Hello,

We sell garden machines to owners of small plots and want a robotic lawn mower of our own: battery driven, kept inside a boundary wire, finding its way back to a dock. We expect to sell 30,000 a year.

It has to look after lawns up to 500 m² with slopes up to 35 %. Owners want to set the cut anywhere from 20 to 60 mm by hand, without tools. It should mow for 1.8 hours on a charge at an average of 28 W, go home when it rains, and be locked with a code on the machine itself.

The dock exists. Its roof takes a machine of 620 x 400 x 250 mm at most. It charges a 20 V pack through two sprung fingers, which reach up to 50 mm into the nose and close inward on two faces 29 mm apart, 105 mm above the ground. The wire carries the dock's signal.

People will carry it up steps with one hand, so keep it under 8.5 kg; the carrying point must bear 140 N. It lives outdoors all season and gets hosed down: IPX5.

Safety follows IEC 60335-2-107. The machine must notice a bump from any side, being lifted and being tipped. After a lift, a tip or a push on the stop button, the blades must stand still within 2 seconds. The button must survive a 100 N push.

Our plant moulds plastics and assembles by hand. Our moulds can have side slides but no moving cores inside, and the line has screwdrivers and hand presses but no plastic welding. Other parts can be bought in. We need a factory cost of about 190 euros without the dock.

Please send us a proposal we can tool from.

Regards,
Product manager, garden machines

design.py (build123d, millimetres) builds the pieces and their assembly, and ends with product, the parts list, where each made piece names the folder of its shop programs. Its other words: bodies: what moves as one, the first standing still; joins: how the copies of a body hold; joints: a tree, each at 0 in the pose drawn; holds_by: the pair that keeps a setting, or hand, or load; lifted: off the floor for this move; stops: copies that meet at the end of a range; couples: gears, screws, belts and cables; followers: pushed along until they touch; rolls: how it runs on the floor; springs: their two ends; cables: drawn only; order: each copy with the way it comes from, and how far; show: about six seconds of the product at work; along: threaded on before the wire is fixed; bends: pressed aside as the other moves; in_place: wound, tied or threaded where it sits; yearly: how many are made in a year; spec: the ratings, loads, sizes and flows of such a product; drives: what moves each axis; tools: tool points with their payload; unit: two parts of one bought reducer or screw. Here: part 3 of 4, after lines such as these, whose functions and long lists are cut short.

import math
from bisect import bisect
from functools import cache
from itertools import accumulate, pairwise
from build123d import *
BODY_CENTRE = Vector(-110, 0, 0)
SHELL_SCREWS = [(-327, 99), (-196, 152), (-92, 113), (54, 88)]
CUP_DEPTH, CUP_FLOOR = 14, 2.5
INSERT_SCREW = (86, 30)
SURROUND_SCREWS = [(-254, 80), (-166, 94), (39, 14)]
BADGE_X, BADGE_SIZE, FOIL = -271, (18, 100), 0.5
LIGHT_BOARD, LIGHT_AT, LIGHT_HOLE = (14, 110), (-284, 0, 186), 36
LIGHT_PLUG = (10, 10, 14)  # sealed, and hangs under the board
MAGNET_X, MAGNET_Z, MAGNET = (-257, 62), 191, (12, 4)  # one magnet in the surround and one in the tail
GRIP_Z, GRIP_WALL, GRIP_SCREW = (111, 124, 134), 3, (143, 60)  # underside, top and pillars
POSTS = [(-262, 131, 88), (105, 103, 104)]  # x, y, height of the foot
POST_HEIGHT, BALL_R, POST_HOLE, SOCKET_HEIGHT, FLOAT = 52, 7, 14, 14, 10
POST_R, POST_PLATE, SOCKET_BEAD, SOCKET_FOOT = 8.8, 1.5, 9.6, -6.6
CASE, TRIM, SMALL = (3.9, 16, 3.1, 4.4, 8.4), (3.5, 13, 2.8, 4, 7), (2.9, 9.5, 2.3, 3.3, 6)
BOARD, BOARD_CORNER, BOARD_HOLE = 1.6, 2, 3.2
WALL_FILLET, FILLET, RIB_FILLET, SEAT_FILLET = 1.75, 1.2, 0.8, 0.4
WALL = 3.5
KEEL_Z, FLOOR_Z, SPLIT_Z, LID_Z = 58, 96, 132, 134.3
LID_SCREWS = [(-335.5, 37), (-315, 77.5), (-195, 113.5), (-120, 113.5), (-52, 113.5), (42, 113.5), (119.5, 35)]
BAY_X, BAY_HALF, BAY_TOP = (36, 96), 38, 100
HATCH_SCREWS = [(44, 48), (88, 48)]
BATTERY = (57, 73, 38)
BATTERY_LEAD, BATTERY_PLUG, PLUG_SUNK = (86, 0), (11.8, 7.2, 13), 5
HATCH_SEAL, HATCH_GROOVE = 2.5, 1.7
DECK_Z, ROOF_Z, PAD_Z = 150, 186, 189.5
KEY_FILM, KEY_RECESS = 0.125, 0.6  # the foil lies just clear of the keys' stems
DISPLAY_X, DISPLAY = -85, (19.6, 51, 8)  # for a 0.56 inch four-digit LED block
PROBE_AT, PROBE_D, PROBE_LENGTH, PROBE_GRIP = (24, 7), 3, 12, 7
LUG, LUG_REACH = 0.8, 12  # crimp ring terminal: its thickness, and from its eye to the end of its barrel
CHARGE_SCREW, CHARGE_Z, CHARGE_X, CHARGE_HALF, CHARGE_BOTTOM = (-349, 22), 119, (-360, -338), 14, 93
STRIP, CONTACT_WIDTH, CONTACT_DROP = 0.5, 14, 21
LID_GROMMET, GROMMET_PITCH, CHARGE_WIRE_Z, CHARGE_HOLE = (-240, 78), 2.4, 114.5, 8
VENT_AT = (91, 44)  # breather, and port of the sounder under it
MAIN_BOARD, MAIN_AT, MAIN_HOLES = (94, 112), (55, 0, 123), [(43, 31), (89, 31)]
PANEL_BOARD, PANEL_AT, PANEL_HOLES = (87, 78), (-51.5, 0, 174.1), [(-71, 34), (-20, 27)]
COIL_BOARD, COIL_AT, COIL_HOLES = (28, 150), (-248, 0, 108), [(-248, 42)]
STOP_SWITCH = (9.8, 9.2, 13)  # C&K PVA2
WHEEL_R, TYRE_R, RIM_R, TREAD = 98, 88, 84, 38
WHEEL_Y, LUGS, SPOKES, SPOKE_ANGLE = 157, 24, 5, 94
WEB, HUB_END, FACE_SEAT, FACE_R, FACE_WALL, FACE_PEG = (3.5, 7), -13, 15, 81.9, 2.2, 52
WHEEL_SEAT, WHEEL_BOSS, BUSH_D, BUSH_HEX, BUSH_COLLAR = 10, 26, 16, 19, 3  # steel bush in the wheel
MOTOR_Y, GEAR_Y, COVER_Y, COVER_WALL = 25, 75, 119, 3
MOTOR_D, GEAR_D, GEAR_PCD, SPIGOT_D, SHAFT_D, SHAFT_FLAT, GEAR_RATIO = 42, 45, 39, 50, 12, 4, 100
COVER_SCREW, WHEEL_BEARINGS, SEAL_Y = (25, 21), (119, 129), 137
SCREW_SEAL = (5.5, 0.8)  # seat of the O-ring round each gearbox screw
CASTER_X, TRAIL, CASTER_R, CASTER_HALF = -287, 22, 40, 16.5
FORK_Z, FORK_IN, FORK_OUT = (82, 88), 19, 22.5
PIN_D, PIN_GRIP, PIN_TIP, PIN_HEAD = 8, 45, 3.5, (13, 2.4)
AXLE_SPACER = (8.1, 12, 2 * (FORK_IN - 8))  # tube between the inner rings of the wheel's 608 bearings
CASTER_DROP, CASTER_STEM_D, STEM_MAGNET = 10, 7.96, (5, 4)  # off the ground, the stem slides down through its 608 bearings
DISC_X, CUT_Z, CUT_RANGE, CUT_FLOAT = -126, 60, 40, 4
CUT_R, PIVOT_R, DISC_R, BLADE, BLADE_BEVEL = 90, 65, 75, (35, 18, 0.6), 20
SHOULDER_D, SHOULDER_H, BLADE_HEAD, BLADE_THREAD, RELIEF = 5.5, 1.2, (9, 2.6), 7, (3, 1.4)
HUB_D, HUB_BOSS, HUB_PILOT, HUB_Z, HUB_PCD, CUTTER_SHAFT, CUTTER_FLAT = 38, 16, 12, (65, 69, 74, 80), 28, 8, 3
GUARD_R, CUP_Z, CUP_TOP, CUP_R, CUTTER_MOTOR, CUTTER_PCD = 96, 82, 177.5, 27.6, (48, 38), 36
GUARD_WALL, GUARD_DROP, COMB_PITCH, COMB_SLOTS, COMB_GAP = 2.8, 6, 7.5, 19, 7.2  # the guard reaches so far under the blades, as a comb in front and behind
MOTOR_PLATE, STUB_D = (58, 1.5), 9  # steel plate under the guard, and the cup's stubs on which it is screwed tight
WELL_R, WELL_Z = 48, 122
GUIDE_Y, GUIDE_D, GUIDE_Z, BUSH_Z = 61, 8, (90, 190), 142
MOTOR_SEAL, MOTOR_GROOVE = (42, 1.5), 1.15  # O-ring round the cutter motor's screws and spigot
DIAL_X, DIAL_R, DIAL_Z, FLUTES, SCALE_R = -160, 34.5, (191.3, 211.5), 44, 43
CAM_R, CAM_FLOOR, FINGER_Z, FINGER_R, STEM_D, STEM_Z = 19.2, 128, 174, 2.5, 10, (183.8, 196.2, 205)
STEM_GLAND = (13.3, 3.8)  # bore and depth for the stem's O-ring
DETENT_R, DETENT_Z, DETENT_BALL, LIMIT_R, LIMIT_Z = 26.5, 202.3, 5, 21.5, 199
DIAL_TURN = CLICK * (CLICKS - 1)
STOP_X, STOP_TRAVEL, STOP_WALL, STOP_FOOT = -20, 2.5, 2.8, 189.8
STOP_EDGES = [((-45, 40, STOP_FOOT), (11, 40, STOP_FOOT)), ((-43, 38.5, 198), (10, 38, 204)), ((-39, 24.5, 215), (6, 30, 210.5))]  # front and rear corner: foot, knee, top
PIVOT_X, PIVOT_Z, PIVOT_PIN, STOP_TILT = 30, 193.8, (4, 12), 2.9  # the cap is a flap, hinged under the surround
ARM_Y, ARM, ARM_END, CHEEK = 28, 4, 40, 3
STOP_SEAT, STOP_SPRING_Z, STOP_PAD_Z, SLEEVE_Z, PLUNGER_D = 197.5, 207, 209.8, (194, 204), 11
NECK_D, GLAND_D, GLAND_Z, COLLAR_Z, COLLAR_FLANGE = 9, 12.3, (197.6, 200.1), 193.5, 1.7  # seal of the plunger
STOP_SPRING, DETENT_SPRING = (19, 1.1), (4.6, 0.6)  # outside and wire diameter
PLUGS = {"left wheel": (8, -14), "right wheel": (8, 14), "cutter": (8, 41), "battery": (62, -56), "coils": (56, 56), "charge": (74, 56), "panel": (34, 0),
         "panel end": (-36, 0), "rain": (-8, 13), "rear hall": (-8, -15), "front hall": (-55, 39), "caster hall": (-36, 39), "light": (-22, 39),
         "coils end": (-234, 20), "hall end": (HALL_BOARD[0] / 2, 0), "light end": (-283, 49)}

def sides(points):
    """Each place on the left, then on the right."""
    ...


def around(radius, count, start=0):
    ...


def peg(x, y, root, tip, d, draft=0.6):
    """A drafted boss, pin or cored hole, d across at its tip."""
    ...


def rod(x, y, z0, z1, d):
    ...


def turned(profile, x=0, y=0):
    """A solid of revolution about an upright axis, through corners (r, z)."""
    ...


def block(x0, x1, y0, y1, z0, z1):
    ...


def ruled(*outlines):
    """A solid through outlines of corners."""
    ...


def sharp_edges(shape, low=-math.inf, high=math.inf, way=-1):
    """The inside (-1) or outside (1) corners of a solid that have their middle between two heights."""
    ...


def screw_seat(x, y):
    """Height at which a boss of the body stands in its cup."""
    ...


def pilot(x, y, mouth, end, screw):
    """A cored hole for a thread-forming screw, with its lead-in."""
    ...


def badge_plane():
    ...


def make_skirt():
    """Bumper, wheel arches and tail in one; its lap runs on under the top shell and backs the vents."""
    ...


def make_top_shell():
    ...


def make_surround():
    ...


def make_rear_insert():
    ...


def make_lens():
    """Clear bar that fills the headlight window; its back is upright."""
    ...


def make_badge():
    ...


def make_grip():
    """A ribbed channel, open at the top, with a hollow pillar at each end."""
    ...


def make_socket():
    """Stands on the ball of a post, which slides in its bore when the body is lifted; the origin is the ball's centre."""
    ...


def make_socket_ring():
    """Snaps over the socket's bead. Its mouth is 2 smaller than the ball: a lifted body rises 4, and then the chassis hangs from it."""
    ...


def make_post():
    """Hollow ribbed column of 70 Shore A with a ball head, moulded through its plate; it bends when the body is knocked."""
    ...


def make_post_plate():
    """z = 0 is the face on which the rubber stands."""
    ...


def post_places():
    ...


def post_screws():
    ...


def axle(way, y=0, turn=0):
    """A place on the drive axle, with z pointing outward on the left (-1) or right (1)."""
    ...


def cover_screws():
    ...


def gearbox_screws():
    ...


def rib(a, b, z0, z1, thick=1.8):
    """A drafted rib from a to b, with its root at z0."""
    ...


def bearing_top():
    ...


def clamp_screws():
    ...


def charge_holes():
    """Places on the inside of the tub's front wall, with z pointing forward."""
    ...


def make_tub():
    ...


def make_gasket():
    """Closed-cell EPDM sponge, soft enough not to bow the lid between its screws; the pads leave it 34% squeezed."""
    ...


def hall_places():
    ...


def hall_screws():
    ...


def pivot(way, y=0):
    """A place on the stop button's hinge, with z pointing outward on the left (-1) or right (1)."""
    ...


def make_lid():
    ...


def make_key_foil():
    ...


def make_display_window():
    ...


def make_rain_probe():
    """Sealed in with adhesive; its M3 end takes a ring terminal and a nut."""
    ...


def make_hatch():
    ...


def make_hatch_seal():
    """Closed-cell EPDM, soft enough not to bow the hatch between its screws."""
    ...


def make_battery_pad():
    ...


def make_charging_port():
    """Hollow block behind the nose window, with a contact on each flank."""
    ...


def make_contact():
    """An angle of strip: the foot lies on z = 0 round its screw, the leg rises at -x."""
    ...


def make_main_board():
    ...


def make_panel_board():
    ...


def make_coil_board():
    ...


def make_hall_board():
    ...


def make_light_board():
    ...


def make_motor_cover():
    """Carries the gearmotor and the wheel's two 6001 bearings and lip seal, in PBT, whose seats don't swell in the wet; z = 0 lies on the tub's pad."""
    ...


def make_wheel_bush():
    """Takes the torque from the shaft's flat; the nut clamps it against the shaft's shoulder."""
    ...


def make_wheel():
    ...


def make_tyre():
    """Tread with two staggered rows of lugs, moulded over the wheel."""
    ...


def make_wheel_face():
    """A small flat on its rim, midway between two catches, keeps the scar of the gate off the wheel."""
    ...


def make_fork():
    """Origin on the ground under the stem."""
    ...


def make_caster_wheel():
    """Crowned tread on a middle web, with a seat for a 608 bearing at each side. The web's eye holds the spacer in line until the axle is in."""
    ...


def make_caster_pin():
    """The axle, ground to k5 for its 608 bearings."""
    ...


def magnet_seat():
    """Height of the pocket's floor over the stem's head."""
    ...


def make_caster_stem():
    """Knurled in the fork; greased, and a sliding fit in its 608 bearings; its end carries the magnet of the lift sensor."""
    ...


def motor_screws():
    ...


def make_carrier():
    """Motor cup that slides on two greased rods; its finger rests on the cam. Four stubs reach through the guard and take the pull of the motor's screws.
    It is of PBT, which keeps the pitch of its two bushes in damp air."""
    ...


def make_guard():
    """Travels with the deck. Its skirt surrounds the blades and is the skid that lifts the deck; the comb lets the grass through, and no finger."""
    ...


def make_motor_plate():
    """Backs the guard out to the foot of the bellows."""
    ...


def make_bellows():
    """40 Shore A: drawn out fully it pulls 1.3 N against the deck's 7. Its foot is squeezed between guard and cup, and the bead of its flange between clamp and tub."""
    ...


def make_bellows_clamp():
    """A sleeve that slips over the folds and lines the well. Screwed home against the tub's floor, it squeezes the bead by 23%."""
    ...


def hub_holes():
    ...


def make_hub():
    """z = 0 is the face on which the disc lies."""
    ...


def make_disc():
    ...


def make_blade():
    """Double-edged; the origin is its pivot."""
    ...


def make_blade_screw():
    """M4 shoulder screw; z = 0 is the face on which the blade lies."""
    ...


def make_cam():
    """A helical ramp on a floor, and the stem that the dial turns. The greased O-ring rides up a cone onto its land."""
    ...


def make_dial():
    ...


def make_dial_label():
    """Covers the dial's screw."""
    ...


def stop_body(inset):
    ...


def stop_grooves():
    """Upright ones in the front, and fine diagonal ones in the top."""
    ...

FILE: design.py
def make_stop_button():
    """A ribbed flap on two arms. Pressed anywhere, it swings down until its front foot stands on the lid; the tails of the arms stop its rise."""
    root, hinge, end = STOP_EDGES[0][1][0] - STOP_X - 2, PIVOT_X - STOP_X, ARM_END - STOP_X
    profile = ruled(*([(root, y, STOP_FOOT), (end, y, STOP_FOOT), (end - 0.2, y, PIVOT_Z + 2), (hinge + 3, y, PIVOT_Z + 7), (root - 0.6, y, PIVOT_Z + 7)] for y in (-50, 50)))
    with BuildPart() as button:
        add(stop_body(0))
        fillet([edge for edge in button.edges() if edge.center().Z > STOP_FOOT and abs((edge % 0).Z) > 0.5], 2)
        room = stop_body(STOP_WALL)
        add(room.fillet(FILLET, sharp_edges(room, STOP_FOOT + 1, way=1)), mode=Mode.SUBTRACT)
        add(stop_grooves(), mode=Mode.SUBTRACT)
        add(peg(0, 0, STOP_PAD_Z + 2, STOP_PAD_Z, 7, 10))
        add([rib((root - 2, way * ARM_Y), (end + 1, way * ARM_Y), STOP_FOOT, PIVOT_Z + 8, ARM) & profile for way in (-1, 1)])
        add([Location((-STOP_X, 0, 0)) * pivot(way) * rod(0, 0, -ARM, ARM, PIVOT_PIN[0] + 0.2) for way in (-1, 1)], mode=Mode.SUBTRACT)
    return button.part


def make_stop_plunger():
    """Carries the flap's push through the lid; the spring bears under its head."""
    r, neck, head = PLUNGER_D / 2, NECK_D / 2, STOP_SPRING[0] / 2 + 0.5
    with BuildPart() as plunger:
        add(turned([(0, COLLAR_Z), (neck - 0.07, COLLAR_Z), (neck, GLAND_Z[1]), (r - 0.04, GLAND_Z[1]), (r + 0.04, STOP_SPRING_Z), (head, STOP_SPRING_Z), (head - 0.1, STOP_SPRING_Z + 2),
                    (3, STOP_SPRING_Z + 2), (1, STOP_PAD_Z), (0, STOP_PAD_Z)]))
        add(pilot(0, 0, COLLAR_Z, STOP_SPRING_Z, TRIM), mode=Mode.SUBTRACT)
    return plunger.part


def make_stop_collar():
    """Guides the plunger's lower end, keeps its O-ring on, and holds it in the lid."""
    low, bore, outside = COLLAR_Z, NECK_D / 2 + 0.1, GLAND_D / 2 - 0.1
    with BuildPart() as collar:
        add(turned([(TRIM[3] / 2, low - COLLAR_FLANGE), (8, low - COLLAR_FLANGE), (8, low), (outside, low), (outside - 0.04, GLAND_Z[0]), (bore + 0.04, GLAND_Z[0]), (bore, low), (TRIM[3] / 2, low)]))
    return collar.part


def spring_tube(outer, wire, length):
    with BuildPart() as spring:
        with BuildSketch():
            Circle(outer / 2)
            Circle(outer / 2 - wire, mode=Mode.SUBTRACT)
        extrude(amount=length)
    return spring.part


def make_stop_spring():
    return spring_tube(*STOP_SPRING, STOP_SPRING_Z - STOP_SEAT)


def detent_length():
    return round(DETENT_Z - PAD_Z - math.sqrt((DETENT_BALL / 2) ** 2 - (DETENT_SPRING[0] / 2 - DETENT_SPRING[1]) ** 2), 2)


def make_detent_spring():
    return spring_tube(*DETENT_SPRING, detent_length())


# ================================================================ bought parts
def bought(profile, holes=()):
    with BuildPart() as part:
        add(turned(profile))
        if holes:
            add(list(holes), mode=Mode.SUBTRACT)
    return part.part


def ring_of(bore, outside, z0, z1):
    return bought([(bore / 2, z0), (outside / 2, z0), (outside / 2, z1), (bore / 2, z1)])


def make_tapping_screw(screw):
    d, length = screw[:2]
    return bought([(0, -length), (0.1 * d, -length), (d / 2, 0.8 * d - length), (d / 2, 0), (0.95 * d, 0), (0.95 * d, 0.48 * d), (0.63 * d, 0.83 * d), (0, 0.83 * d)])


def make_machine_screw(d, length, head, height):
    return bought([(0, -length), (d / 2, -length), (d / 2, 0), (head / 2, 0), (head / 2, height / 2), (head * 0.31, height), (0, height)])


def make_dowel(d, length):
    r, lead_in = d / 2, d / 10
    return bought([(0, 0), (r - lead_in, 0), (r, lead_in), (r, length - lead_in), (r - lead_in, length), (0, length)])


def make_nut(d, flats, height, collar=0):
    with BuildPart() as nut:
        with BuildSketch():
            RegularPolygon(flats / 2, 6, major_radius=False)
        extrude(amount=height)
        if collar:
            add(rod(0, 0, height - 1, height + collar, flats - 1))
        Hole(d / 2)
    return nut.part


def make_ring_terminal():
    """The eye lies on z = 0, and the barrel points along +x."""
    with BuildPart() as terminal:
        with BuildSketch():
            Circle(3.3)
            with Locations((4, 0)):
                Rectangle(8, 3)
            Circle(1.85, mode=Mode.SUBTRACT)
        extrude(amount=LUG)
        add(Location((0, 0, 1.6), (0, 90, 0)) * rod(0, 0, LUG_REACH - 6, LUG_REACH, 3.1))
    return terminal.part


def make_clip():
    return bought([(3.5, 0), (7, 0), (7, 0.9), (3.5, 0.9)], [block(0, 8, -2.9, 2.9, -1, 2)])


def make_o_ring(bore, cord):
    with BuildPart() as seal:
        Torus((bore + cord) / 2, cord / 2)
    return seal.part


def make_ball():
    with BuildPart() as ball:
        Sphere(DETENT_BALL / 2)
    return ball.part


def make_disc_magnet(d, thick):
    return bought([(0, 0), (d / 2, 0), (d / 2, thick), (0, thick)])


def make_grommet(hole, wires):
    r = hole / 2
    return bought([(0, -1.5), (r - 0.2, -1.5), (r + 1, 0.2), (r + 0.5, 0.2), (r + 0.5, WALL - 0.2), (r + 2, WALL - 0.2), (r + 2, WALL + 1.5), (0, WALL + 1.5)],
                  [rod(0, GROMMET_PITCH * (k - (wires - 1) / 2), -2, WALL + 2, 1.4) for k in range(wires)])


def make_battery():
    with BuildPart() as pack:
        add(make_brick(BATTERY, 6))
        add(Location((BATTERY_LEAD[0] - sum(BAY_X) / 2, 0, BATTERY[2] - PLUG_SUNK)) * make_brick([size - 0.06 for size in BATTERY_PLUG], 0.5), mode=Mode.SUBTRACT)
    return pack.part


def make_brick(size, radius):
    with BuildPart() as brick:
        with BuildSketch():
            RectangleRounded(*size[:2], radius)
        extrude(amount=size[2])
    return brick.part


def make_wheel_stator():
    r = MOTOR_D / 2
    return bought([(0, MOTOR_Y), (r - 1, MOTOR_Y), (r, MOTOR_Y + 1), (r, GEAR_Y), (2.55, GEAR_Y), (2.55, GEAR_Y - 4), (11.3, GEAR_Y - 4), (11.3, MOTOR_Y + 8), (2.55, MOTOR_Y + 8), (2.55, MOTOR_Y + 3), (0, MOTOR_Y + 3)])


def make_wheel_rotor():
    """Magnet rotor with its shaft and the sun pinion of the first stage."""
    return bought([(0, MOTOR_Y + 3.2), (2.5, MOTOR_Y + 3.2), (2.5, MOTOR_Y + 8.2), (11, MOTOR_Y + 8.2), (11, GEAR_Y - 4.2), (2.5, GEAR_Y - 4.2), (2.5, GEAR_Y + 2), (4.5, GEAR_Y + 2), (4.5, GEAR_Y + 12), (0, GEAR_Y + 12)])


def make_gear_housing():
    r = GEAR_D / 2
    return bought([(6, GEAR_Y), (r, GEAR_Y), (r, COVER_Y - 0.6), (r - 0.6, COVER_Y), (9, COVER_Y), (9, COVER_Y - 3), (16.5, COVER_Y - 3), (16.5, GEAR_Y + 2), (6, GEAR_Y + 2)],
                  [rod(x, y, COVER_Y - 9, COVER_Y + 1, 3) for x, y in gearbox_screws()])


def make_gear_output():
    """Planet carriers and the output shaft, with its shoulder, flatted seat and M8 end."""
    r, seat, start, end = SHAFT_D / 2, WHEEL_SEAT / 2, WHEEL_Y + HUB_END, WHEEL_Y + WEB[1]
    return bought([(0, GEAR_Y + 12.3), (4.8, GEAR_Y + 12.3), (4.8, GEAR_Y + 2.2), (16.4, GEAR_Y + 2.2), (16.4, COVER_Y - 3.1), (8.5, COVER_Y - 3.1), (8.5, COVER_Y), (r, COVER_Y),
                   (r, start - 0.8), (r - 0.2, start), (seat, start), (seat, end - 1.3), (seat - 0.8, end - 0.5), (4, end - 0.5), (4, end + 11), (0, end + 11)],
                  [block(SHAFT_FLAT, 8, -8, 8, start, end - 0.5)])


def make_cutter_stator():
    (d, length), face = CUTTER_MOTOR, CUP_Z + 4.2
    return bought([(4.05, face - 3), (10, face - 3), (10, face), (d / 2, face), (d / 2, face + length - 1), (d / 2 - 1, face + length), (0, face + length), (0, face + length - 1.5),
                   (4.05, face + length - 1.5), (4.05, face + length - 6), (13.3, face + length - 6), (13.3, face + 6), (4.05, face + 6)],
                  [rod(x, y, face - 1, face + 7, 4) for x, y in motor_screws()])

def make_cutter_rotor():
    r, top, tip = CUTTER_SHAFT / 2, CUP_Z + 4.2 + CUTTER_MOTOR[1], HUB_Z[0] + 0.1
    return bought([(2, tip), (r, tip), (r, CUP_Z + 10.4), (13, CUP_Z + 10.4), (13, top - 6.2), (r, top - 6.2), (r, top - 1.7), (0, top - 1.7), (0, tip + 11), (2, tip + 11)],
                  [block(CUTTER_FLAT, 6, -6, 6, tip - 1, HUB_Z[3])])


def make_stop_switch():
    with BuildPart() as switch:
        Box(*STOP_SWITCH[:2], 9, align=(Align.CENTER, Align.CENTER, Align.MIN))
        add(rod(0, 0, 1, 10, 4.1), mode=Mode.SUBTRACT)
    return switch.part


# ================================================================ the mower
def down(x, y, z):
    """A screw that is driven from above, or a part that stands."""
    return Location((x, y, z))


def up(x, y, z):
    """A screw that is driven from below, or a part that hangs."""
    return Location((x, y, z), (180, 0, 0))


def cutter(z=0, turn=0):
    return Location((DISC_X, 0, z), turn)


def caster_axle(y, way=1):
    return Location((CASTER_X + TRAIL, y, CASTER_R), (-90 * way, 0, 0))


SIDES, BLADE_ANGLES = (-1, 1), (0, 120, 240)
PIVOTS = [(DISC_X + x, y) for x, y in around(PIVOT_R, 3)]

if __name__ == "__main__":
    case_screw, trim_screw, small_screw = (make_tapping_screw(screw) for screw in (CASE, TRIM, SMALL))
    m4_8, m4_10, m4_14 = make_machine_screw(4, 8, 8, 3.1), make_machine_screw(4, 10, 8, 3.1), make_machine_screw(4, 14, 7.6, 2.2)
    m3_10 = bought([(0, -10), (1.5, -10), (1.5, 0), (2.75, 0), (2.75, 3), (0, 3)])
    small_inner, small_outer = ring_of(8, 12.5, 0, 7), ring_of(13, 22, 0, 7)
    large_inner, large_outer = ring_of(12, 17.1, 0, 8), ring_of(17.7, 28, 0, 8)
    socket, post, clip, grommet, contact, probe = make_socket(), make_post(), make_clip(), make_grommet(CHARGE_HOLE, 1), make_contact(), make_rain_probe()
    stator, rotor, housing, output, cover = make_wheel_stator(), make_wheel_rotor(), make_gear_housing(), make_gear_output(), make_motor_cover()
    wheel, tyre, face, blade, blade_screw, nut = make_wheel(), make_tyre(), make_wheel_face(), make_blade(), make_blade_screw(), make_nut(8, 13, 6.8, 2.4)
    guide, screw_ring, post_plate, socket_ring = make_dowel(GUIDE_D, GUIDE_Z[1] - GUIDE_Z[0]), make_o_ring(3, 1), make_post_plate(), make_socket_ring()
    hall_board, terminal, probe_nut, bush, hinge_pin = make_hall_board(), make_ring_terminal(), make_nut(3, 5.5, 2.4), make_wheel_bush(), make_dowel(*PIVOT_PIN)
    magnet, spacer = make_disc_magnet(*MAGNET), ring_of(12.1, 16, 0, 2)
    lip_seal, cover_ring, wheel_washer, shim, insert = ring_of(11.6, 28.3, 0, 5), make_o_ring(SPIGOT_D, 2), ring_of(8.4, 16, 0, 1.6), ring_of(8.1, 12, 0, 1), ring_of(4, 5, -6, 0)
    caster_bearings = [down(CASTER_X, 0, FLOOR_Z), down(CASTER_X, 0, bearing_top() - 7), *(caster_axle(way * (FORK_IN - 8), way) for way in SIDES)]
    wheel_bearings = [axle(way, y) for way in SIDES for y in WHEEL_BEARINGS]
    panel_top, contact_z, plate_z = PANEL_AT[2] + BOARD, CHARGE_Z - 2.4 - STRIP, CUP_Z - GUARD_WALL - MOTOR_PLATE[1]
    assembly = Compound(children=[
        Location() * make_tub(),  # Tub-1
        Location() * make_lid(),  # Lid-1
        down(0, 0, SPLIT_Z) * make_gasket(),  # Gasket-1
        *[down(x, y, LID_Z + WALL) * case_screw for x, y in sides(LID_SCREWS)],  # Lid screw
        down(0, 0, PAD_Z - KEY_RECESS) * make_key_foil(),  # Key foil-1
        down(DISPLAY_X, 0, PAD_Z - KEY_RECESS - 1) * make_display_window(),  # Display window-1
        *[down(x, y, ROOF_Z) * probe for x, y in sides([PROBE_AT])],  # Rain probe
        *[up(x, y, ROOF_Z - PROBE_GRIP) * Location((0, 0, 0), 180) * terminal for x, y in sides([PROBE_AT])],  # Probe terminal
        *[up(x, y, ROOF_Z - PROBE_GRIP - LUG) * probe_nut for x, y in sides([PROBE_AT])],  # Probe nut
        down(*VENT_AT, DECK_Z) * bought([(0, 0), (6, 0), (6, 0.4), (0, 0.4)]),  # Breather-1
        down(*LID_GROMMET, DECK_Z - WALL) * make_grommet(10, 2),  # Grommet-1
        *[place * grommet for place in charge_holes()],  # Wire grommet
        # boards
        Location(MAIN_AT) * make_main_board(),  # Main board-1
        *[down(x, y, MAIN_AT[2] + BOARD) * small_screw for x, y in sides(MAIN_HOLES)],  # Main board screw
        Location(COIL_AT) * make_coil_board(),  # Coil board-1
        *[down(x, y, COIL_AT[2] + BOARD) * small_screw for x, y in sides(COIL_HOLES)],  # Coil board screw
        Location(PANEL_AT) * make_panel_board(),  # Panel board-1
        *[up(x, y, PANEL_AT[2]) * small_screw for x, y in sides(PANEL_HOLES)],  # Panel board screw
        down(DISPLAY_X, 0, panel_top) * make_brick((DISPLAY[0] - 0.6, DISPLAY[1] - 0.6, DISPLAY[2]), 0.8),  # Display-1
        *[place * hall_board for place in hall_places()],  # Hall board
        *[up(*point) * small_screw for point in hall_screws()],  # Hall board screw
        # battery and charging port
        down(sum(BAY_X) / 2, 0, KEEL_Z) * make_battery(),  # Battery-1
        down(*BATTERY_LEAD, KEEL_Z + BATTERY[2] - PLUG_SUNK) * make_brick(BATTERY_PLUG, 0.5),  # Battery plug-1
        down(BAY_X[0] + 22, 0, BAY_TOP - 6) * make_battery_pad(),  # Battery pad-1
        down(0, 0, KEEL_Z) * make_hatch(),  # Hatch-1
        down(0, 0, KEEL_Z - HATCH_GROOVE) * make_hatch_seal(),  # Hatch seal-1
        *[up(x, y, KEEL_Z - WALL) * trim_screw for x, y in sides(HATCH_SCREWS)],  # Hatch screw
        Location() * make_charging_port(),  # Charging port-1
        *[up(x, y, CHARGE_Z - 2.4) * Location((0, 0, 0), -math.copysign(90, y)) * contact for x, y in sides([CHARGE_SCREW])],  # Contact
        *[up(x, y, contact_z) * terminal for x, y in sides([CHARGE_SCREW])],  # Contact terminal
        *[up(x, y, contact_z - LUG) * trim_screw for x, y in sides([CHARGE_SCREW])],  # Contact screw
        # drives
        *[axle(way) * stator for way in SIDES],  # Wheel motor stator
        *[axle(way) * rotor for way in SIDES],  # Wheel motor rotor
        *[axle(way) * housing for way in SIDES],  # Gearbox housing
        *[axle(way, 0, SPOKE_ANGLE) * output for way in SIDES],  # Gearbox output
        *[axle(way, COVER_Y) * cover for way in SIDES],  # Motor cover
        *[axle(way, COVER_Y - 1.4) * cover_ring for way in SIDES],  # Cover O-ring
        *[axle(way, COVER_Y + COVER_WALL) * down(x, y, 0) * m3_10 for way in SIDES for x, y in gearbox_screws()],  # Gearbox screw
        *[axle(way, COVER_Y + SCREW_SEAL[1] / 2) * down(x, y, 0) * screw_ring for way in SIDES for x, y in gearbox_screws()],  # Screw O-ring
        *[axle(way, COVER_Y + COVER_WALL) * down(x, y, 0) * case_screw for way in SIDES for x, y in cover_screws()],  # Cover screw
        *[place * large_inner for place in wheel_bearings],  # Wheel bearing inner ring
        *[place * large_outer for place in wheel_bearings],  # Wheel bearing outer ring
        *[axle(way, WHEEL_BEARINGS[1] - 2) * spacer for way in SIDES],  # Bearing spacer
        *[axle(way, SEAL_Y + 0.3) * lip_seal for way in SIDES],  # Shaft seal
        *[axle(way, WHEEL_Y, SPOKE_ANGLE) * wheel for way in SIDES],  # Wheel
        *[axle(way, WHEEL_Y, SPOKE_ANGLE) * bush for way in SIDES],  # Wheel bush
        *[axle(way, WHEEL_Y) * tyre for way in SIDES],  # Tyre
        *[axle(way, WHEEL_Y + WEB[1]) * wheel_washer for way in SIDES],  # Wheel washer
        *[axle(way, WHEEL_Y + WEB[1] + 1.6) * nut for way in SIDES],  # Wheel nut
        *[axle(way, WHEEL_Y, SPOKE_ANGLE) * face for way in SIDES],  # Wheel face
        # caster
        down(CASTER_X, 0, 0) * make_fork(),  # Fork-1
        caster_axle(0) * make_caster_wheel(),  # Caster wheel-1
        down(CASTER_X, 0, FORK_Z[0]) * make_caster_stem(),  # Caster stem-1
        down(CASTER_X, 0, FORK_Z[0] + magnet_seat()) * make_disc_magnet(*STEM_MAGNET),  # Stem magnet-1
        caster_axle(-PIN_GRIP / 2) * make_caster_pin(),  # Caster pin-1
        down(CASTER_X, 0, bearing_top() + CASTER_DROP) * clip,  # Clip-1
        caster_axle(PIN_GRIP / 2) * clip,  # Clip-2
        *[caster_axle(way * (FORK_IN - 1), way) * shim for way in SIDES],  # Shim
        caster_axle(-AXLE_SPACER[2] / 2) * ring_of(*AXLE_SPACER[:2], 0, AXLE_SPACER[2]),  # Axle spacer-1
        *[place * small_inner for place in caster_bearings],  # Caster bearing inner ring
        *[place * small_outer for place in caster_bearings],  # Caster bearing outer ring
        down(CASTER_X, 0, bearing_top()) * bought([(13.25, -11.5), (14.75, -11.5), (14.75, 18), (0, 18), (0, 16.5), (13.25, 16.5)]),  # Tower cap-1
        # cutter
        *[down(DISC_X, way * GUIDE_Y, GUIDE_Z[0]) * guide for way in SIDES],  # Guide rod
        cutter() * make_carrier(),  # Carrier-1
        cutter() * make_cutter_stator(),  # Cutter motor stator-1
        cutter() * make_cutter_rotor(),  # Cutter motor rotor-1
        cutter(CUP_Z + 4.2 - MOTOR_GROOVE / 2) * make_o_ring(*MOTOR_SEAL),  # Motor O-ring-1
        cutter() * make_bellows(),  # Bellows-1
        cutter() * make_bellows_clamp(),  # Bellows clamp-1
        *[up(x, y, FLOOR_Z - WALL) * trim_screw for x, y in clamp_screws()],  # Clamp screw
        cutter() * make_guard(),  # Guard-1
        cutter(plate_z) * make_motor_plate(),  # Motor plate-1
        *[cutter() * up(x, y, plate_z) * m4_14 for x, y in motor_screws()],  # Motor screw
        cutter(HUB_Z[1]) * make_hub(),  # Hub-1
        cutter(HUB_Z[0] - 1) * ring_of(4.3, 12, 0, 1),  # Hub washer-1
        cutter() * up(0, 0, HUB_Z[0] - 1) * m4_10,  # Hub screw-1
        cutter() * make_disc(),  # Disc-1
        *[cutter() * up(x, y, HUB_Z[1] - 3) * m4_8 for x, y in hub_holes()],  # Disc screw
        *[up(x, y, CUT_Z + SHOULDER_H) * insert for x, y in PIVOTS],  # Blade insert
        *[Location((x, y, CUT_Z), angle) * blade for (x, y), angle in zip(PIVOTS, BLADE_ANGLES)],  # Blade
        *[down(x, y, CUT_Z) * blade_screw for x, y in PIVOTS],  # Blade screw
        # height dial
        down(DIAL_X, 0, 0) * make_cam(),  # Cam-1
        down(DIAL_X, 0, 0) * make_dial(),  # Dial-1
        down(DIAL_X, 0, STEM_Z[2] + 2.4) * trim_screw,  # Dial screw-1
        down(DIAL_X, 0, DIAL_Z[1] - FOIL) * make_dial_label(),  # Dial label-1
        down(DIAL_X, 0, STEM_Z[1] + 1 - STEM_GLAND[1]) * make_o_ring(STEM_D, 2),  # Stem O-ring-1
        down(DIAL_X - DETENT_R, 0, PAD_Z) * make_detent_spring(),  # Detent spring-1
        down(DIAL_X - DETENT_R, 0, DETENT_Z) * make_ball(),  # Detent ball-1
        # stop button
        down(STOP_X, 0, 0) * make_stop_button(),  # Stop button-1
        *[pivot(way, -PIVOT_PIN[1] / 2) * hinge_pin for way in SIDES],  # Hinge pin
        down(STOP_X, 0, 0) * make_stop_plunger(),  # Stop plunger-1
        down(STOP_X, 0, STOP_SEAT) * make_stop_spring(),  # Stop spring-1
        down(STOP_X, 0, sum(GLAND_Z) / 2) * make_o_ring(NECK_D, 2),  # Stop O-ring-1
        down(STOP_X, 0, 0) * make_stop_collar(),  # Stop collar-1
        up(STOP_X, 0, COLLAR_Z - COLLAR_FLANGE) * trim_screw,  # Stop screw-1
        down(STOP_X, 0, panel_top) * make_stop_switch(),  # Stop switch-1
        down(STOP_X, 0, panel_top + STOP_SWITCH[2]) * bought([(0, -9.3), (2, -9.3), (2, 0), (0, 0)]),  # Stop switch plunger-1
        # floating body
        *[place * down(0, 0, POST_PLATE) * post for place in post_places()],  # Post
        *[place * down(0, 0, POST_PLATE) * post_plate for place in post_places()],  # Post plate
        *[down(x, y, z + POST_PLATE) * trim_screw for x, y, z in post_screws()],  # Post screw
        Location() * make_skirt(),  # Skirt-1
        Location() * make_top_shell(),  # Top shell-1
        *[up(x, y, screw_seat(x, y) - CUP_FLOOR) * trim_screw for x, y in sides(SHELL_SCREWS)],  # Shell screw
        Location() * make_rear_insert(),  # Rear insert-1
        *[up(x, y, screw_seat(x, y) - CUP_FLOOR) * trim_screw for x, y in sides([INSERT_SCREW])],  # Insert screw
        Location() * make_surround(),  # Surround-1
        *[up(x, y, screw_seat(x, y) - CUP_FLOOR) * small_screw for x, y in sides(SURROUND_SCREWS)],  # Surround screw
        badge_plane().location * make_badge(),  # Badge-1
        Location() * make_lens(),  # Lens-1
        Location(LIGHT_AT) * make_light_board(),  # Light board-1
        up(*PLUGS["light end"], LIGHT_AT[2]) * make_brick(LIGHT_PLUG, 0.5),  # Light plug-1
        *[up(x, y, LIGHT_AT[2]) * small_screw for x, y in sides([(LIGHT_AT[0], LIGHT_HOLE)])],  # Light board screw
        *[down(x, 0, MAGNET_Z) * magnet for x in MAGNET_X],  # Magnet
        Location() * make_grip(),  # Grip-1
        *[up(x, y, GRIP_Z[2] - GRIP_WALL) * case_screw for x, y in sides([GRIP_SCREW])],  # Grip screw
        *[down(x, y, z + POST_HEIGHT) * socket for x, y, z in sides(POSTS)],  # Socket
        *[down(x, y, z + POST_HEIGHT) * socket_ring for x, y, z in sides(POSTS)],  # Socket ring
        *[up(x, y, z + POST_HEIGHT + SOCKET_HEIGHT - 2.5) * trim_screw for x, y, z in sides(POSTS)],  # Socket screw
    ])


def made(name, material, finish, **more):
    return {name: {"folder": name.lower().replace(" ", "_"), "material": material, "finish": finish, **more}}


def copies(name, last, first=1):
    return [f"{name}-{k}" for k in range(first, last + 1)]


def put(what, way, travel):
    return {"put": [what] if isinstance(what, str) else what, "from": way, "travel": travel}


def rings(name, k):
    return [f"{name} bearing inner ring-{k}", f"{name} bearing outer ring-{k}"]


def tapped(d, pitch, places, z0, z1):
    return [{"male": False, "d": d, "pitch": pitch, "from": [x, y, z0], "to": [x, y, z1]} for x, y in places]


def lead(d, colour, start, end, *points):
    """A cable that leaves along start and arrives along end; a point is (x, y, z) on the chassis, or (body, x, y, z)."""
    places = [Vector(p[-3:]) for p in points]
    ways = [Vector(start), *((b - a).normalized() + (c - b).normalized() for a, b, c in zip(places, places[1:], places[2:])), Vector(end)]
    return {"d": d, "finish": f"{colour} rubber",
            "through": [[p[0] if len(p) == 4 else "chassis", list(p[-3:]), [round(v, 2) for v in way.normalized()]] for p, way in zip(points, ways)]}


def plug(name):
    return (*PLUGS[name], MAIN_AT[2] + 4.5)


def panel_plug(name, dx=0, dy=0):
    return (PLUGS[name][0] + dx, PLUGS[name][1] + dy, PANEL_AT[2] - 3)


def hall_plug(k):
    return tuple((hall_places()[k] * Location((*PLUGS["hall end"], 4))).position)


UP, DOWN, FORE, AFT, LEFT, RIGHT = [0, 0, 1], [0, 0, -1], [-1, 0, 0], [1, 0, 0], [0, -1, 0], [0, 1, 0]
DARK, GREY, BLACK, RED, STEEL = "#38383a plastic", "#58585a plastic", "#262627 plastic", "#d2382c plastic", "stainless steel"
GEARMOTOR = "brushless planetary gearbox motor 20 V 15 W, 100:1, 42 rpm, with Hall sensors"
CUTTER = "brushless motor 20 V 30 W, 2800 rpm, with Hall sensors and two sealed 608 bearings"
SWITCH = "two-pole momentary push switch C&K PVA2 OA H5, 13 high, 32 V 0.1 A, wired normally closed"
WHEELS = (("left", 1, LEFT, RIGHT), ("right", 2, RIGHT, LEFT))

product = {
    "name": "Robotic lawn mower",
    "yearly": 30000,
    "pieces": {
        **made("Skirt", "ASA", DARK), **made("Top shell", "ASA", "white plastic"), **made("Surround", "ASA", GREY), **made("Rear insert", "ASA", GREY),
        **made("Lens", "PC", "clear"), **made("Badge", "PC", "black plastic"), **made("Socket", "acetal (POM)", BLACK), **made("Socket ring", "acetal (POM)", BLACK),
        **made("Post", "rubber EPDM", "black rubber"), **made("Post plate", "stainless steel 304", STEEL), **made("Grip", "PP-GF30", BLACK),
        **made("Tub", "PP-GF30", BLACK), **made("Lid", "ASA", DARK), **made("Gasket", "foam", "black foam"),
        **made("Key foil", "PET", "#2b2b2c plastic"), **made("Display window", "PC", "clear"),
        **made("Rain probe", "stainless steel 304", STEEL, threads=[{"male": True, "d": PROBE_D, "pitch": 0.5, "from": [0, 0, 0.5 - PROBE_GRIP], "to": [0, 0, -PROBE_LENGTH]}]),
        **made("Hatch", "PP-GF30", BLACK), **made("Hatch seal", "foam", "black foam"), **made("Battery pad", "foam", "dark grey foam"),
        **made("Charging port", "PA6-GF30", BLACK), **made("Contact", "brass C260", "nickel"),
        **made("Main board", "FR4", "green"), **made("Panel board", "FR4", "green"), **made("Coil board", "FR4", "green"), **made("Hall board", "FR4", "green"), **made("Light board", "FR4", "white"),
        **made("Motor cover", "PBT-GF30", BLACK), **made("Wheel", "PP-GF30", BLACK), **made("Tyre", "TPE", "#222223 rubber"), **made("Wheel face", "PP", "#303032 plastic"),
        **made("Wheel bush", "sintered steel", "blackened steel"),
        **made("Fork", "PA6-GF30", BLACK), **made("Caster wheel", "PA6", BLACK), **made("Caster pin", "stainless steel 304", STEEL), **made("Caster stem", "stainless steel 304", STEEL),
        **made("Carrier", "PBT-GF30", BLACK), **made("Bellows", "rubber EPDM", "black rubber"), **made("Guard", "PP", BLACK), **made("Disc", "PA6-GF30", BLACK),
        **made("Bellows clamp", "PP-GF30", BLACK), **made("Motor plate", "stainless steel 304", STEEL),
        **made("Hub", "aluminium 6061-T6", "aluminium", threads=tapped(4, 0.7, hub_holes(), 0, HUB_Z[2] - HUB_Z[1])),
        **made("Blade", "spring steel", "steel"),
        **made("Blade screw", "stainless steel 304", STEEL, threads=[{"male": True, "d": 4, "pitch": 0.7, "from": [0, 0, SHOULDER_H + RELIEF[1]], "to": [0, 0, SHOULDER_H + BLADE_THREAD]}]),
        **made("Cam", "acetal (POM)", "white plastic"), **made("Dial", "ASA", RED), **made("Dial label", "PET", "#b42c22 plastic"), **made("Stop button", "ASA", RED),
        **made("Stop plunger", "acetal (POM)", "white plastic"), **made("Stop collar", "acetal (POM)", "white plastic"),
        **made("Detent spring", "stainless steel 304", STEEL), **made("Stop spring", "stainless steel 304", STEEL),
        "Wheel motor stator": {"bought": GEARMOTOR, "material": "steel", "finish": "zinc steel", "grams": 230},
        "Wheel motor rotor": {"bought": GEARMOTOR, "material": "steel", "finish": "steel", "grams": 80},
        "Gearbox housing": {"bought": GEARMOTOR, "material": "steel", "finish": "blackened steel", "grams": 150, "threads": tapped(3, 0.5, gearbox_screws(), COVER_Y, COVER_Y - 9)},
        "Gearbox output": {"bought": GEARMOTOR, "material": "steel", "finish": "steel", "grams": 140,
                           "threads": [{"male": True, "d": 8, "pitch": 1.25, "from": [0, 0, WHEEL_Y + WEB[1]], "to": [0, 0, WHEEL_Y + WEB[1] + 11]}]},
        "Cutter motor stator": {"bought": CUTTER, "material": "steel", "finish": "zinc steel", "grams": 290, "threads": tapped(4, 0.7, motor_screws(), CUP_Z + 4.2, CUP_Z + 11.2)},
        "Cutter motor rotor": {"bought": CUTTER, "material": "steel", "finish": "steel", "grams": 110, "threads": tapped(4, 0.7, [(0, 0)], HUB_Z[0] + 0.1, HUB_Z[0] + 11.1)},
        "Battery": {"bought": "lithium-ion battery pack 20 V 3.5 Ah, five 18650 cells, with protection board, thermistor and socket", "material": "ABS", "finish": "#2a56a8 plastic", "grams": 420},
        "Battery plug": {"bought": "keyed three-way plug JST VHR-3N, 10 A", "material": "PA6", "finish": "white plastic", "grams": 1},
        "Light plug": {"bought": "sealed two-way plug with its board socket, 1 A, for 1.6 wires", "material": "PA6", "finish": "black plastic", "grams": 2},
        "Display": {"bought": "four-digit LED display CC56-12CGKWA, green, 0.56 inch, common cathode", "material": "ABS", "finish": "#35603c plastic", "grams": 5},
        "Stop switch": {"bought": SWITCH, "material": "PA6", "finish": "black plastic", "grams": 1},
        "Stop switch plunger": {"bought": SWITCH, "material": "PA6", "finish": "white plastic", "grams": 0.1},
        "Breather": {"bought": "self-adhesive vent membrane 12 on a polyester carrier", "material": "PET", "finish": "white plastic", "grams": 0.1},
        "Grommet": {"bought": "two-hole sealing grommet for 1.6 wires, hole 10, wall 3.5", "material": "rubber EPDM", "finish": "black rubber", "grams": 0.6},
        "Wire grommet": {"bought": "sealing grommet for a 1.6 wire, hole 8, wall 3.5", "material": "rubber EPDM", "finish": "black rubber", "grams": 0.4},
        **{f"{name} terminal": {"bought": "crimp ring terminal 3.7 for 0.25 to 1 mm2, tinned", "material": "copper", "finish": "tin", "grams": 0.5} for name in ("Contact", "Probe")},
        "Bearing spacer": {"bought": "spacer ring 12.1 x 16 x 2", "material": "steel", "finish": "steel", "grams": 1.4},
        "Axle spacer": {"bought": "spacer tube {} x {} x {}".format(*AXLE_SPACER), "material": "stainless steel 304", "finish": STEEL, "grams": 11},
        "Shaft seal": {"bought": "radial shaft seal 12 x 28 x 5", "material": "rubber NBR", "finish": "black rubber", "grams": 4},
        "Tower cap": {"bought": "push-on end cap for 27 tube, 28 deep", "material": "rubber EPDM", "finish": "black rubber", "grams": 5},
        "Hub washer": {"bought": "large washer ISO 7093 4.3 x 12 x 1", "material": "stainless steel 304", "finish": STEEL, "grams": 0.8},
        "Shim": {"bought": "shim ring DIN 988 8 x 12 x 1", "material": "stainless steel 304", "finish": STEEL, "grams": 0.5},
        **{f"{name} bearing {ring} ring": {"bought": f"BEARING {size} 2RS", "material": "bearing steel 100Cr6", "finish": "steel", "grams": grams}
           for name, size, masses in (("Wheel", 6001, (7, 15)), ("Caster", 608, (4, 8))) for ring, grams in zip(("inner", "outer"), masses)},
        **{name: {"bought": size} for name, size in {
            "Cover O-ring": f"ORING {SPIGOT_D}x2", "Stem O-ring": f"ORING {STEM_D}x2", "Screw O-ring": "ORING 3x1",
            "Stop O-ring": f"ORING {NECK_D}x2", "Motor O-ring": "ORING {}x{}".format(*MOTOR_SEAL),
            "Guide rod": f"ISO2338 {GUIDE_D}x{GUIDE_Z[1] - GUIDE_Z[0]}", "Magnet": "MAGNET {}x{}".format(*MAGNET), "Stem magnet": "MAGNET {}x{}".format(*STEM_MAGNET),
            "Blade insert": "INSERT M4x6"}.items()},
        # The machine screws and the blade screws carry a thread-locking patch
        **{name: {"bought": size, "finish": STEEL} for name, size in {
            "Gearbox screw": "ISO4762 M3x10", "Wheel washer": "ISO7089 M8", "Wheel nut": "ISO7040 M8", "Clip": "DIN6799 7", "Motor screw": "ISO7380 M4x14",
            "Hub screw": "ISO7045 M4x10", "Disc screw": "ISO7045 M4x8", "Probe nut": "ISO4032 M3", "Hinge pin": "ISO2338 {}x{}".format(*PIVOT_PIN),
            "Detent ball": f"BALL {DETENT_BALL}"}.items()},
        **{f"{name} screw": {"bought": f"TAPPING {screw[0]}x{screw[1]}", "finish": STEEL} for screw, names in (
            (CASE, ("Lid", "Cover", "Grip")), (TRIM, ("Hatch", "Contact", "Clamp", "Dial", "Stop", "Post", "Shell", "Insert", "Socket")),
            (SMALL, ("Main board", "Coil board", "Panel board", "Hall board", "Light board", "Surround"))) for name in names},
    },
    "bodies": {
        "chassis": ["Tub-1"],
        "body": ["Skirt-1", "Top shell-1", "Rear insert-1", "Surround-1", "Badge-1", "Lens-1", "Light board-1", "Light plug-1", "Grip-1", *copies("Magnet", 2), *copies("Shell screw", 8), *copies("Insert screw", 2),
                 *copies("Grip screw", 2), *copies("Surround screw", 6), *copies("Light board screw", 2), *copies("Socket", 4), *copies("Socket ring", 4), *copies("Socket screw", 4)],
        **{f"{side} wheel": [*(f"{name}-{k}" for name in ("Gearbox output", "Bearing spacer", "Wheel", "Wheel bush", "Tyre", "Wheel washer", "Wheel nut", "Wheel face")),
                             *copies("Wheel bearing inner ring", 2 * k, 2 * k - 1)]
           for side, k, *_ in WHEELS},
        **{f"{side} rotor": [f"Wheel motor rotor-{k}"] for side, k, *_ in WHEELS},
        "swivel": copies("Caster bearing inner ring", 2),
        "fork": ["Fork-1", "Caster stem-1", "Stem magnet-1", "Caster pin-1", "Axle spacer-1", *copies("Clip", 2), *copies("Shim", 2), *copies("Caster bearing inner ring", 4, 3)],
        "caster wheel": ["Caster wheel-1", *copies("Caster bearing outer ring", 4, 3)],
        "deck": ["Carrier-1", "Cutter motor stator-1", "Motor O-ring-1", "Guard-1", "Motor plate-1", *copies("Motor screw", 4)],
        "disc": ["Cutter motor rotor-1", "Hub-1", "Hub washer-1", "Hub screw-1", "Disc-1", *copies("Disc screw", 3), *copies("Blade insert", 3), *copies("Blade screw", 3)],
        **{f"blade {k}": [f"Blade-{k}"] for k in (1, 2, 3)},
        "dial": ["Dial-1", "Cam-1", "Dial screw-1", "Dial label-1"],
        "detent": ["Detent ball-1"],
        "stop button": ["Stop button-1"],
        "stop plunger": ["Stop plunger-1", "Stop O-ring-1", "Stop collar-1", "Stop screw-1"],
        "switch plunger": ["Stop switch plunger-1"],
    },
    "joins": [
        ["Key foil-1", "Lid-1", "glue"], ["Key foil-1", "Display window-1", "glue"],
        ["Breather-1", "Lid-1", "glue"], ["Battery pad-1", "Battery-1", "glue"], ["Badge-1", "Surround-1", "glue"], ["Lens-1", "Surround-1", "glue"],
        ["Dial label-1", "Dial-1", "glue"], ["Magnet-1", "Surround-1", "glue"], ["Display-1", "Panel board-1", "solder"], ["Stop switch-1", "Panel board-1", "solder"], ["Light plug-1", "Light board-1", "solder"],
        ["Magnet-2", "Skirt-1", "glue"], ["Stem magnet-1", "Caster stem-1", "glue"], ["Tower cap-1", "Tub-1", "press"], ["Caster stem-1", "Fork-1", "press"], ["Caster pin-1", "Fork-1", "press"],
        ["Battery plug-1", "Battery-1", "press"],
        *([f"Blade insert-{k}", "Disc-1", "press"] for k in (1, 2, 3)),  # knurled, and pressed in hot
        *(join for k in (1, 2, 3, 4) for join in ([f"Post-{k}", f"Post plate-{k}", "overmould"], [f"Socket ring-{k}", f"Socket-{k}", "snap"])),
        *([f"Caster bearing outer ring-{k}", "Tub-1" if k < 3 else "Caster wheel-1", "press"] for k in (1, 2, 3, 4)),
        *([f"Caster bearing inner ring-{k}", "Caster pin-1", "press"] for k in (3, 4)),
        *([f"Wheel bearing {ring} ring-{k}", f"{seat}-{(k + 1) // 2}", "press"] for k in (1, 2, 3, 4) for ring, seat in (("outer", "Motor cover"), ("inner", "Gearbox output"))),
        *(join for k in (1, 2) for join in (
            [f"Rain probe-{k}", "Lid-1", "glue"], [f"Hinge pin-{k}", "Lid-1", "press"], [f"Guide rod-{k}", "Tub-1", "press"], [f"Shaft seal-{k}", f"Motor cover-{k}", "press"],
            [f"Wheel-{k}", f"Wheel bush-{k}", "overmould"], [f"Tyre-{k}", f"Wheel-{k}", "overmould"], [f"Wheel face-{k}", f"Wheel-{k}", "snap"])),
    ],

    "joints": [
        *({"name": f"{side} {part}", "type": "hinge", "on": "chassis", "moves": f"{side} {part}", "at": [0, out[1] * y, WHEEL_R], "axis": LEFT}
          for side, _, out, _ in WHEELS for part, y in (("wheel", WHEEL_BEARINGS[1]), ("rotor", (MOTOR_Y + GEAR_Y) / 2))),
        {"name": "caster swivel", "type": "hinge", "on": "chassis", "moves": "swivel", "at": [CASTER_X, 0, FLOOR_Z + 15], "axis": UP},
        {"name": "caster drop", "type": "slide", "on": "swivel", "moves": "fork", "at": [CASTER_X, 0, FLOOR_Z + 15], "axis": UP, "range": [-CASTER_DROP, 0], "holds_by": "load", "lifted": True},
        {"name": "caster roll", "type": "hinge", "on": "fork", "moves": "caster wheel", "at": [CASTER_X + TRAIL, 0, CASTER_R], "axis": LEFT},
        {"name": "height dial", "type": "hinge", "on": "chassis", "moves": "dial", "at": [DIAL_X, 0, PAD_Z], "axis": UP, "range": [-DIAL_TURN, 0], "holds_by": ["Detent ball-1", "Dial-1"]},
        {"name": "detent", "type": "slide", "on": "chassis", "moves": "detent", "at": [DIAL_X - DETENT_R, 0, DETENT_Z], "axis": UP, "range": [-1, 0]},
        {"name": "cutter lift", "type": "slide", "on": "chassis", "moves": "deck", "at": [DISC_X, GUIDE_Y, BUSH_Z + 10], "axis": UP, "range": [-CUT_RANGE - 0.5, CUT_FLOAT]},
        {"name": "blade disc", "type": "hinge", "on": "deck", "moves": "disc", "at": [DISC_X, 0, CUP_Z + 20], "axis": UP},
        *({"name": f"blade {k}", "type": "hinge", "on": "disc", "moves": f"blade {k}", "at": [x, y, CUT_Z + BLADE[2] / 2], "axis": UP} for k, (x, y) in enumerate(PIVOTS, 1)),
        {"name": "stop button", "type": "hinge", "on": "chassis", "moves": "stop button", "at": [PIVOT_X, 0, PIVOT_Z], "axis": RIGHT, "range": [-STOP_TILT, 0]},
        {"name": "stop plunger", "type": "slide", "on": "chassis", "moves": "stop plunger", "at": [STOP_X, 0, STOP_SEAT], "axis": UP, "range": [COLLAR_Z - SLEEVE_Z[0] - STOP_TRAVEL, SLEEVE_Z[0] - COLLAR_Z]},
        {"name": "stop switch", "type": "slide", "on": "chassis", "moves": "switch plunger", "at": [STOP_X, 0, PANEL_AT[2] + 7], "axis": UP, "range": [-STOP_TRAVEL, 0]},
        {"name": "body float", "type": "slide", "on": "chassis", "moves": "body", "at": [BODY_CENTRE.X, 0, POSTS[0][2] + POST_HEIGHT], "axis": AFT, "range": [-FLOAT, FLOAT]},
    ],
    "stops": [
        {"joint": "height dial", "at": 0, "between": ["Dial-1", "Lid-1"]}, {"joint": "height dial", "at": -DIAL_TURN, "between": ["Dial-1", "Lid-1"]},
        {"joint": "stop button", "at": 0, "between": ["Stop button-1", "Lid-1"]},
        {"joint": "caster drop", "at": 0, "between": ["Fork-1", "Caster bearing inner ring-1"]}, {"joint": "caster drop", "at": -CASTER_DROP, "between": ["Clip-1", "Caster bearing inner ring-2"]},
    ],
    "couples": [{"follows": f"{side} rotor", "drive": f"{side} wheel", "ratio": GEAR_RATIO, "between": [f"Wheel motor rotor-{k}", f"Gearbox output-{k}"], "unit": True} for side, k, *_ in WHEELS],
    "followers": [
        {"joint": "cutter lift", "between": ["Carrier-1", "Cam-1"], "toward": -1},
        {"joint": "detent", "between": ["Detent ball-1", "Dial-1"], "toward": 1},
        {"joint": "stop plunger", "between": ["Stop plunger-1", "Stop button-1"], "toward": 1},
        {"joint": "stop switch", "between": ["Stop switch plunger-1", "Stop screw-1"], "toward": 1},
    ],
    "springs": [
        {"copy": "Detent spring-1", "from": ["chassis", [DIAL_X - DETENT_R, 0, PAD_Z]], "to": ["detent", [DIAL_X - DETENT_R, 0, PAD_Z + detent_length()]]},
        {"copy": "Stop spring-1", "from": ["chassis", [STOP_X, 0, STOP_SEAT]], "to": ["stop plunger", [STOP_X, 0, STOP_SPRING_Z]]},
        {"copy": "Bellows-1", "from": ["chassis", [DISC_X, 0, WELL_Z]], "to": ["deck", [DISC_X, 0, CUP_Z]]},
    ],
    "bends": [[f"Post-{k}", f"{name}-{k}"] for k in (1, 2, 3, 4) for name in ("Socket", "Socket ring")],
    "rolls": {"along": FORE, "wheels": [["left wheel", "Tyre-1"], ["right wheel", "Tyre-2"], ["caster roll", "Caster wheel-1"]]},
    "drives": [
        *({"joint": f"{side} wheel", "by": [f"Wheel motor stator-{k}", f"Wheel motor rotor-{k}"], "rated": 2.4, "peak": 5, "speed": 252} for side, k, *_ in WHEELS),
        {"joint": "blade disc", "by": ["Cutter motor stator-1", "Cutter motor rotor-1"], "rated": 0.1, "peak": 0.15, "speed": 2800 * 6},
    ],
    "tools": [{"on": "Disc-1", "at": [DISC_X, 0, CUT_Z], "payload_kg": 0}],
    # Rails: pack 20 V (21 V full), 1.4 A mowing and 6 A peak, through a 7.5 A fuse on the main board. The power key closes a latching switch to the step-down converter (5 V, 0.5 A)
    # and the regulator behind it (3.3 V, 0.4 A); switched off, the pack gives 15 uA. The motor rail has a power switch of its own, closed only after START and while the processor asks for it.
    # Wheel motors: one three-phase driver each (1.8 A peak); an eight-core lead carries three phases, 5 V, ground and three Hall signals, which also give odometry.
    # Cutter motor: a third driver and a like lead, with a loop for the lift. Each driver's comparator limits it to 2.5 A.
    # Brake: whenever the motor rail is off, 3.3 ohm lie across it. The cutter feeds them through six diodes, 3.5 A at first, and stands within 1.7 s.
    # Stop switch, keys, display and rain probes: panel board, by the twelve-core lead, whose loop lets the lid stand on edge beside the tub.
    # One contact of the stop switch clears a latch, which opens the motor rail until START is pressed; the other tells the processor.
    # Collision and lift: three Hall boards with three-axis sensors, each by six cores to the panel board, in plugs of six, seven and eight ways, so that none fits another's socket.
    # Two lie under the body's magnets, at nose and tail: a knock tilts the field its way,
    # and a lift weakens it from 16 to 10 mT. The third lies over the caster's stem: 15 mT on the ground, 2 off it. Tilt: accelerometer on the main board. Wire coils: coil board, four cores.
    # Headlight: 20 V, 23 mA, from a high-side switch and a 50 mA resettable fuse on the main board, by way of the panel board. Its own board is coated with clear resin.
    # Charging: 21 V, 1.1 A from the two nose contacts, through a fuse, a shunt, a switch and a blocking diode. The processor opens the switch outside 0 to 45 C and when the current has tapered.
    "cables": [
        *(lead(d, colour, UP, RIGHT, (BATTERY_LEAD[0] + 4 * k, BATTERY_LEAD[1], KEEL_Z + BATTERY[2] + BATTERY_PLUG[2] - PLUG_SUNK),
               (84 + 3 * k, 11 + k, 113), (68, 25 + 3 * k, 113), (54 - 2 * k, 10, 113 + 2 * k), (60, -16, 113 + 3 * k), (63 + 3 * k, -44, 111 + k),
               (63 + 4 * k, -68, 105), (62 + 4 * k, -80, 116), (62 + 4 * k, -69, 127.5), (PLUGS["battery"][0] + 4 * k, *plug("battery")[1:]))
          for k, d, colour in ((-1, 2.2, "red"), (0, 1.4, "white"), (1, 2.2, "black"))),
        *(lead(4, "black", inward, AFT, (-8, out[1] * MOTOR_Y, WHEEL_R - 6), (-14, out[1] * 10, 98), (-21, out[1] * 9, 114), (-8, out[1] * 13, 127), plug(f"{side} wheel"))
          for side, _, out, inward in WHEELS),
        lead(4, "black", UP, AFT, ("deck", DISC_X + 6, 7, CUP_Z + 42), ("deck", DISC_X + 7, 8, 158), ("deck", DISC_X + 18, 21.5, 172), ("deck", DISC_X + 31, 43, 166),
             (-62, 52, 135), (-30, 43, 127), plug("cutter")),
        lead(5, "grey", UP, UP, (*PLUGS["panel"], MAIN_AT[2] + 8), (40, -22, 156), (22, -54, 157), (-46, -59, 156), (-74, -38, 153), (-54, -16, 146), (-20, -24, 143), (12, -18, 144),
             (16, 12, 144), (-14, 18, 143), (*PLUGS["panel end"], PANEL_AT[2] - 6)),
        lead(3.5, "grey", RIGHT, FORE, panel_plug("front hall"), (-58, 58, 162), (-68, 76, 141), (-86, 86, 140), *((x, 87, 140) for x in (-104, -172)), (-192, 85, 140), (-214, 66, 141), (-212, 40, 154), (-216, 12, 173), hall_plug(0)),
        lead(3.5, "grey", FORE, FORE, hall_plug(1), (27, -8, 173), (10, -16, 169), panel_plug("rear hall")),
        lead(3.5, "grey", RIGHT, FORE, panel_plug("caster hall"), (-42, 58, 162), (-54, 78, 140), (-74, 91, 139), *((x, 92, 139) for x in (-94, -176)), (-200, 89, 139), (-226, 62, 136), (-238, 20, 145), hall_plug(2)),
        lead(4, "grey", RIGHT, FORE, plug("coils"), (50, 70, 127.5), (32, 78, 127.5), (0, 84, 127.5), (-70, 87, 114), (-200, 87, 114), (-215, 70, 114), (-212, 40, 113), (-219, 22, 113), (*PLUGS["coils end"], COIL_AT[2] + 4.5)),
        *(lead(1.6, colour, RIGHT, UP, panel_plug("light", way), (-25 + way, 58, 162), (-34 + way, 78 + way, 140), (-56, 95, 140 + way), *((x, 97.5, 140 + way) for x in (-80, -185)),
               (-208, 96, 139 + way), (-228, 86 + way, 135),
               *((LID_GROMMET[0], LID_GROMMET[1] + way * GROMMET_PITCH / 2, DECK_Z + z) for z in (-6, 2)),
               (-231, 88, 160 + way), (-226, 102, 160 + way), (-244, 108, 159 + way), (-280 - way, 88 + way, 156), (-286, 62 + way, 155 + way),
               ("body", PLUGS["light end"][0], PLUGS["light end"][1] + way, LIGHT_AT[2] - LIGHT_PLUG[2]))
          for way, colour in ((-1, "red"), (1, "black"))),
        *(lead(1.6, colour, AFT, LEFT, *((x, way * CHARGE_SCREW[1], CHARGE_WIRE_Z) for x in (CHARGE_SCREW[0] + LUG_REACH, -321)), *across,
               (-280 - way, 80 + way, 124), (-215, 93 + way, 124), (-70, 94 + way, 122), (0, 92 + way, 127.5),
               (PLUGS["charge"][0] - 16, 82 + way, 127.5), (PLUGS["charge"][0] + way, PLUGS["charge"][1], MAIN_AT[2] + 4.5))
          for way, colour, across in ((-1, "black", [(-311, -10, 115), (-306, 30, 117)]), (1, "red", [(-308, 36, 117)]))),
        *(lead(1.2, "yellow", FORE, FORE, (x - LUG_REACH, y, ROOF_Z - PROBE_GRIP - 1.6), (3, y / 2 + 7, 173), panel_plug("rain", 0, y / 7)) for x, y in sides([PROBE_AT])),
    ],
    "order": [
        {"put": ["Tub-1"]},
        put(rings("Caster", 1), DOWN, 20), put(rings("Caster", 2), UP, 20),
        {"group": "caster", "steps": [
            {"put": ["Fork-1"]}, put("Caster stem-1", DOWN, 115), put("Stem magnet-1", UP, 10),
            {"group": "caster wheel", "steps": [{"put": ["Caster wheel-1"]}, put(rings("Caster", 3), LEFT, 20), put("Axle spacer-1", RIGHT, 35), put(rings("Caster", 4), RIGHT, 20)]},
            # A tube backs the fork's far leg while the axle is pressed in; shim and spacer carry the force from ring to ring, past the balls.
            put("@caster wheel", DOWN, 70), put(copies("Shim", 2), DOWN, 50), put("Caster pin-1", LEFT, 55), put("Clip-2", FORE, 16)]},
        put("@caster", DOWN, 95), put("Clip-1", FORE, 14), put("Tower cap-1", UP, 35),
        # A tube backs the outer bearing's inner ring while the shaft is pressed through, and the lip seal goes on last, over a sleeve.
        *(step for side, k, out, inward in WHEELS for step in (
            {"group": f"{side} drive", "steps": [
                {"put": [f"Motor cover-{k}"]}, put(rings("Wheel", 2 * k - 1), inward, 25), put(f"Bearing spacer-{k}", out, 25), put(rings("Wheel", 2 * k), out, 25),
                put(copies("Screw O-ring", 4 * k, 4 * k - 3), inward, 15),
                put([f"{name}-{k}" for name in ("Wheel motor stator", "Wheel motor rotor", "Gearbox housing", "Gearbox output")], inward, 70),
                put(copies("Gearbox screw", 4 * k, 4 * k - 3), out, 30), put(f"Shaft seal-{k}", out, 45), put(f"Cover O-ring-{k}", inward, 100)]},
            put(f"@{side} drive", out, 115), put(copies("Cover screw", 4 * k, 4 * k - 3), out, 30))),
        put(copies("Guide rod", 2), UP, 40),
        {"group": "cutter", "steps": [
            {"put": ["Carrier-1"]}, put("Motor O-ring-1", UP, 110), put(["Cutter motor stator-1", "Cutter motor rotor-1"], UP, 120), {"put": ["Cam-1"], "path": [[0, 0, -3], [-50, 0, 0]]}]},
        put("@cutter", UP, 125),
        put("Bellows-1", DOWN, 70), put("Bellows clamp-1", DOWN, 70), put(copies("Clamp screw", 4), DOWN, 25),
        put("Guard-1", DOWN, 40), put("Motor plate-1", DOWN, 30), put(copies("Motor screw", 4), DOWN, 25),
        put("Hub-1", DOWN, 25), put("Hub washer-1", DOWN, 15), put("Hub screw-1", DOWN, 20),
        put(copies("Wire grommet", 2), FORE, 10), put("Coil board-1", UP, 40), put(copies("Coil board screw", 2), UP, 35), put("Main board-1", UP, 30), put(copies("Main board screw", 4), UP, 25),
        put("Charging port-1", DOWN, 40), put(copies("Contact", 2), DOWN, 30), put(copies("Contact terminal", 2), DOWN, 30), put(copies("Contact screw", 2), DOWN, 35), put("Gasket-1", UP, 20),
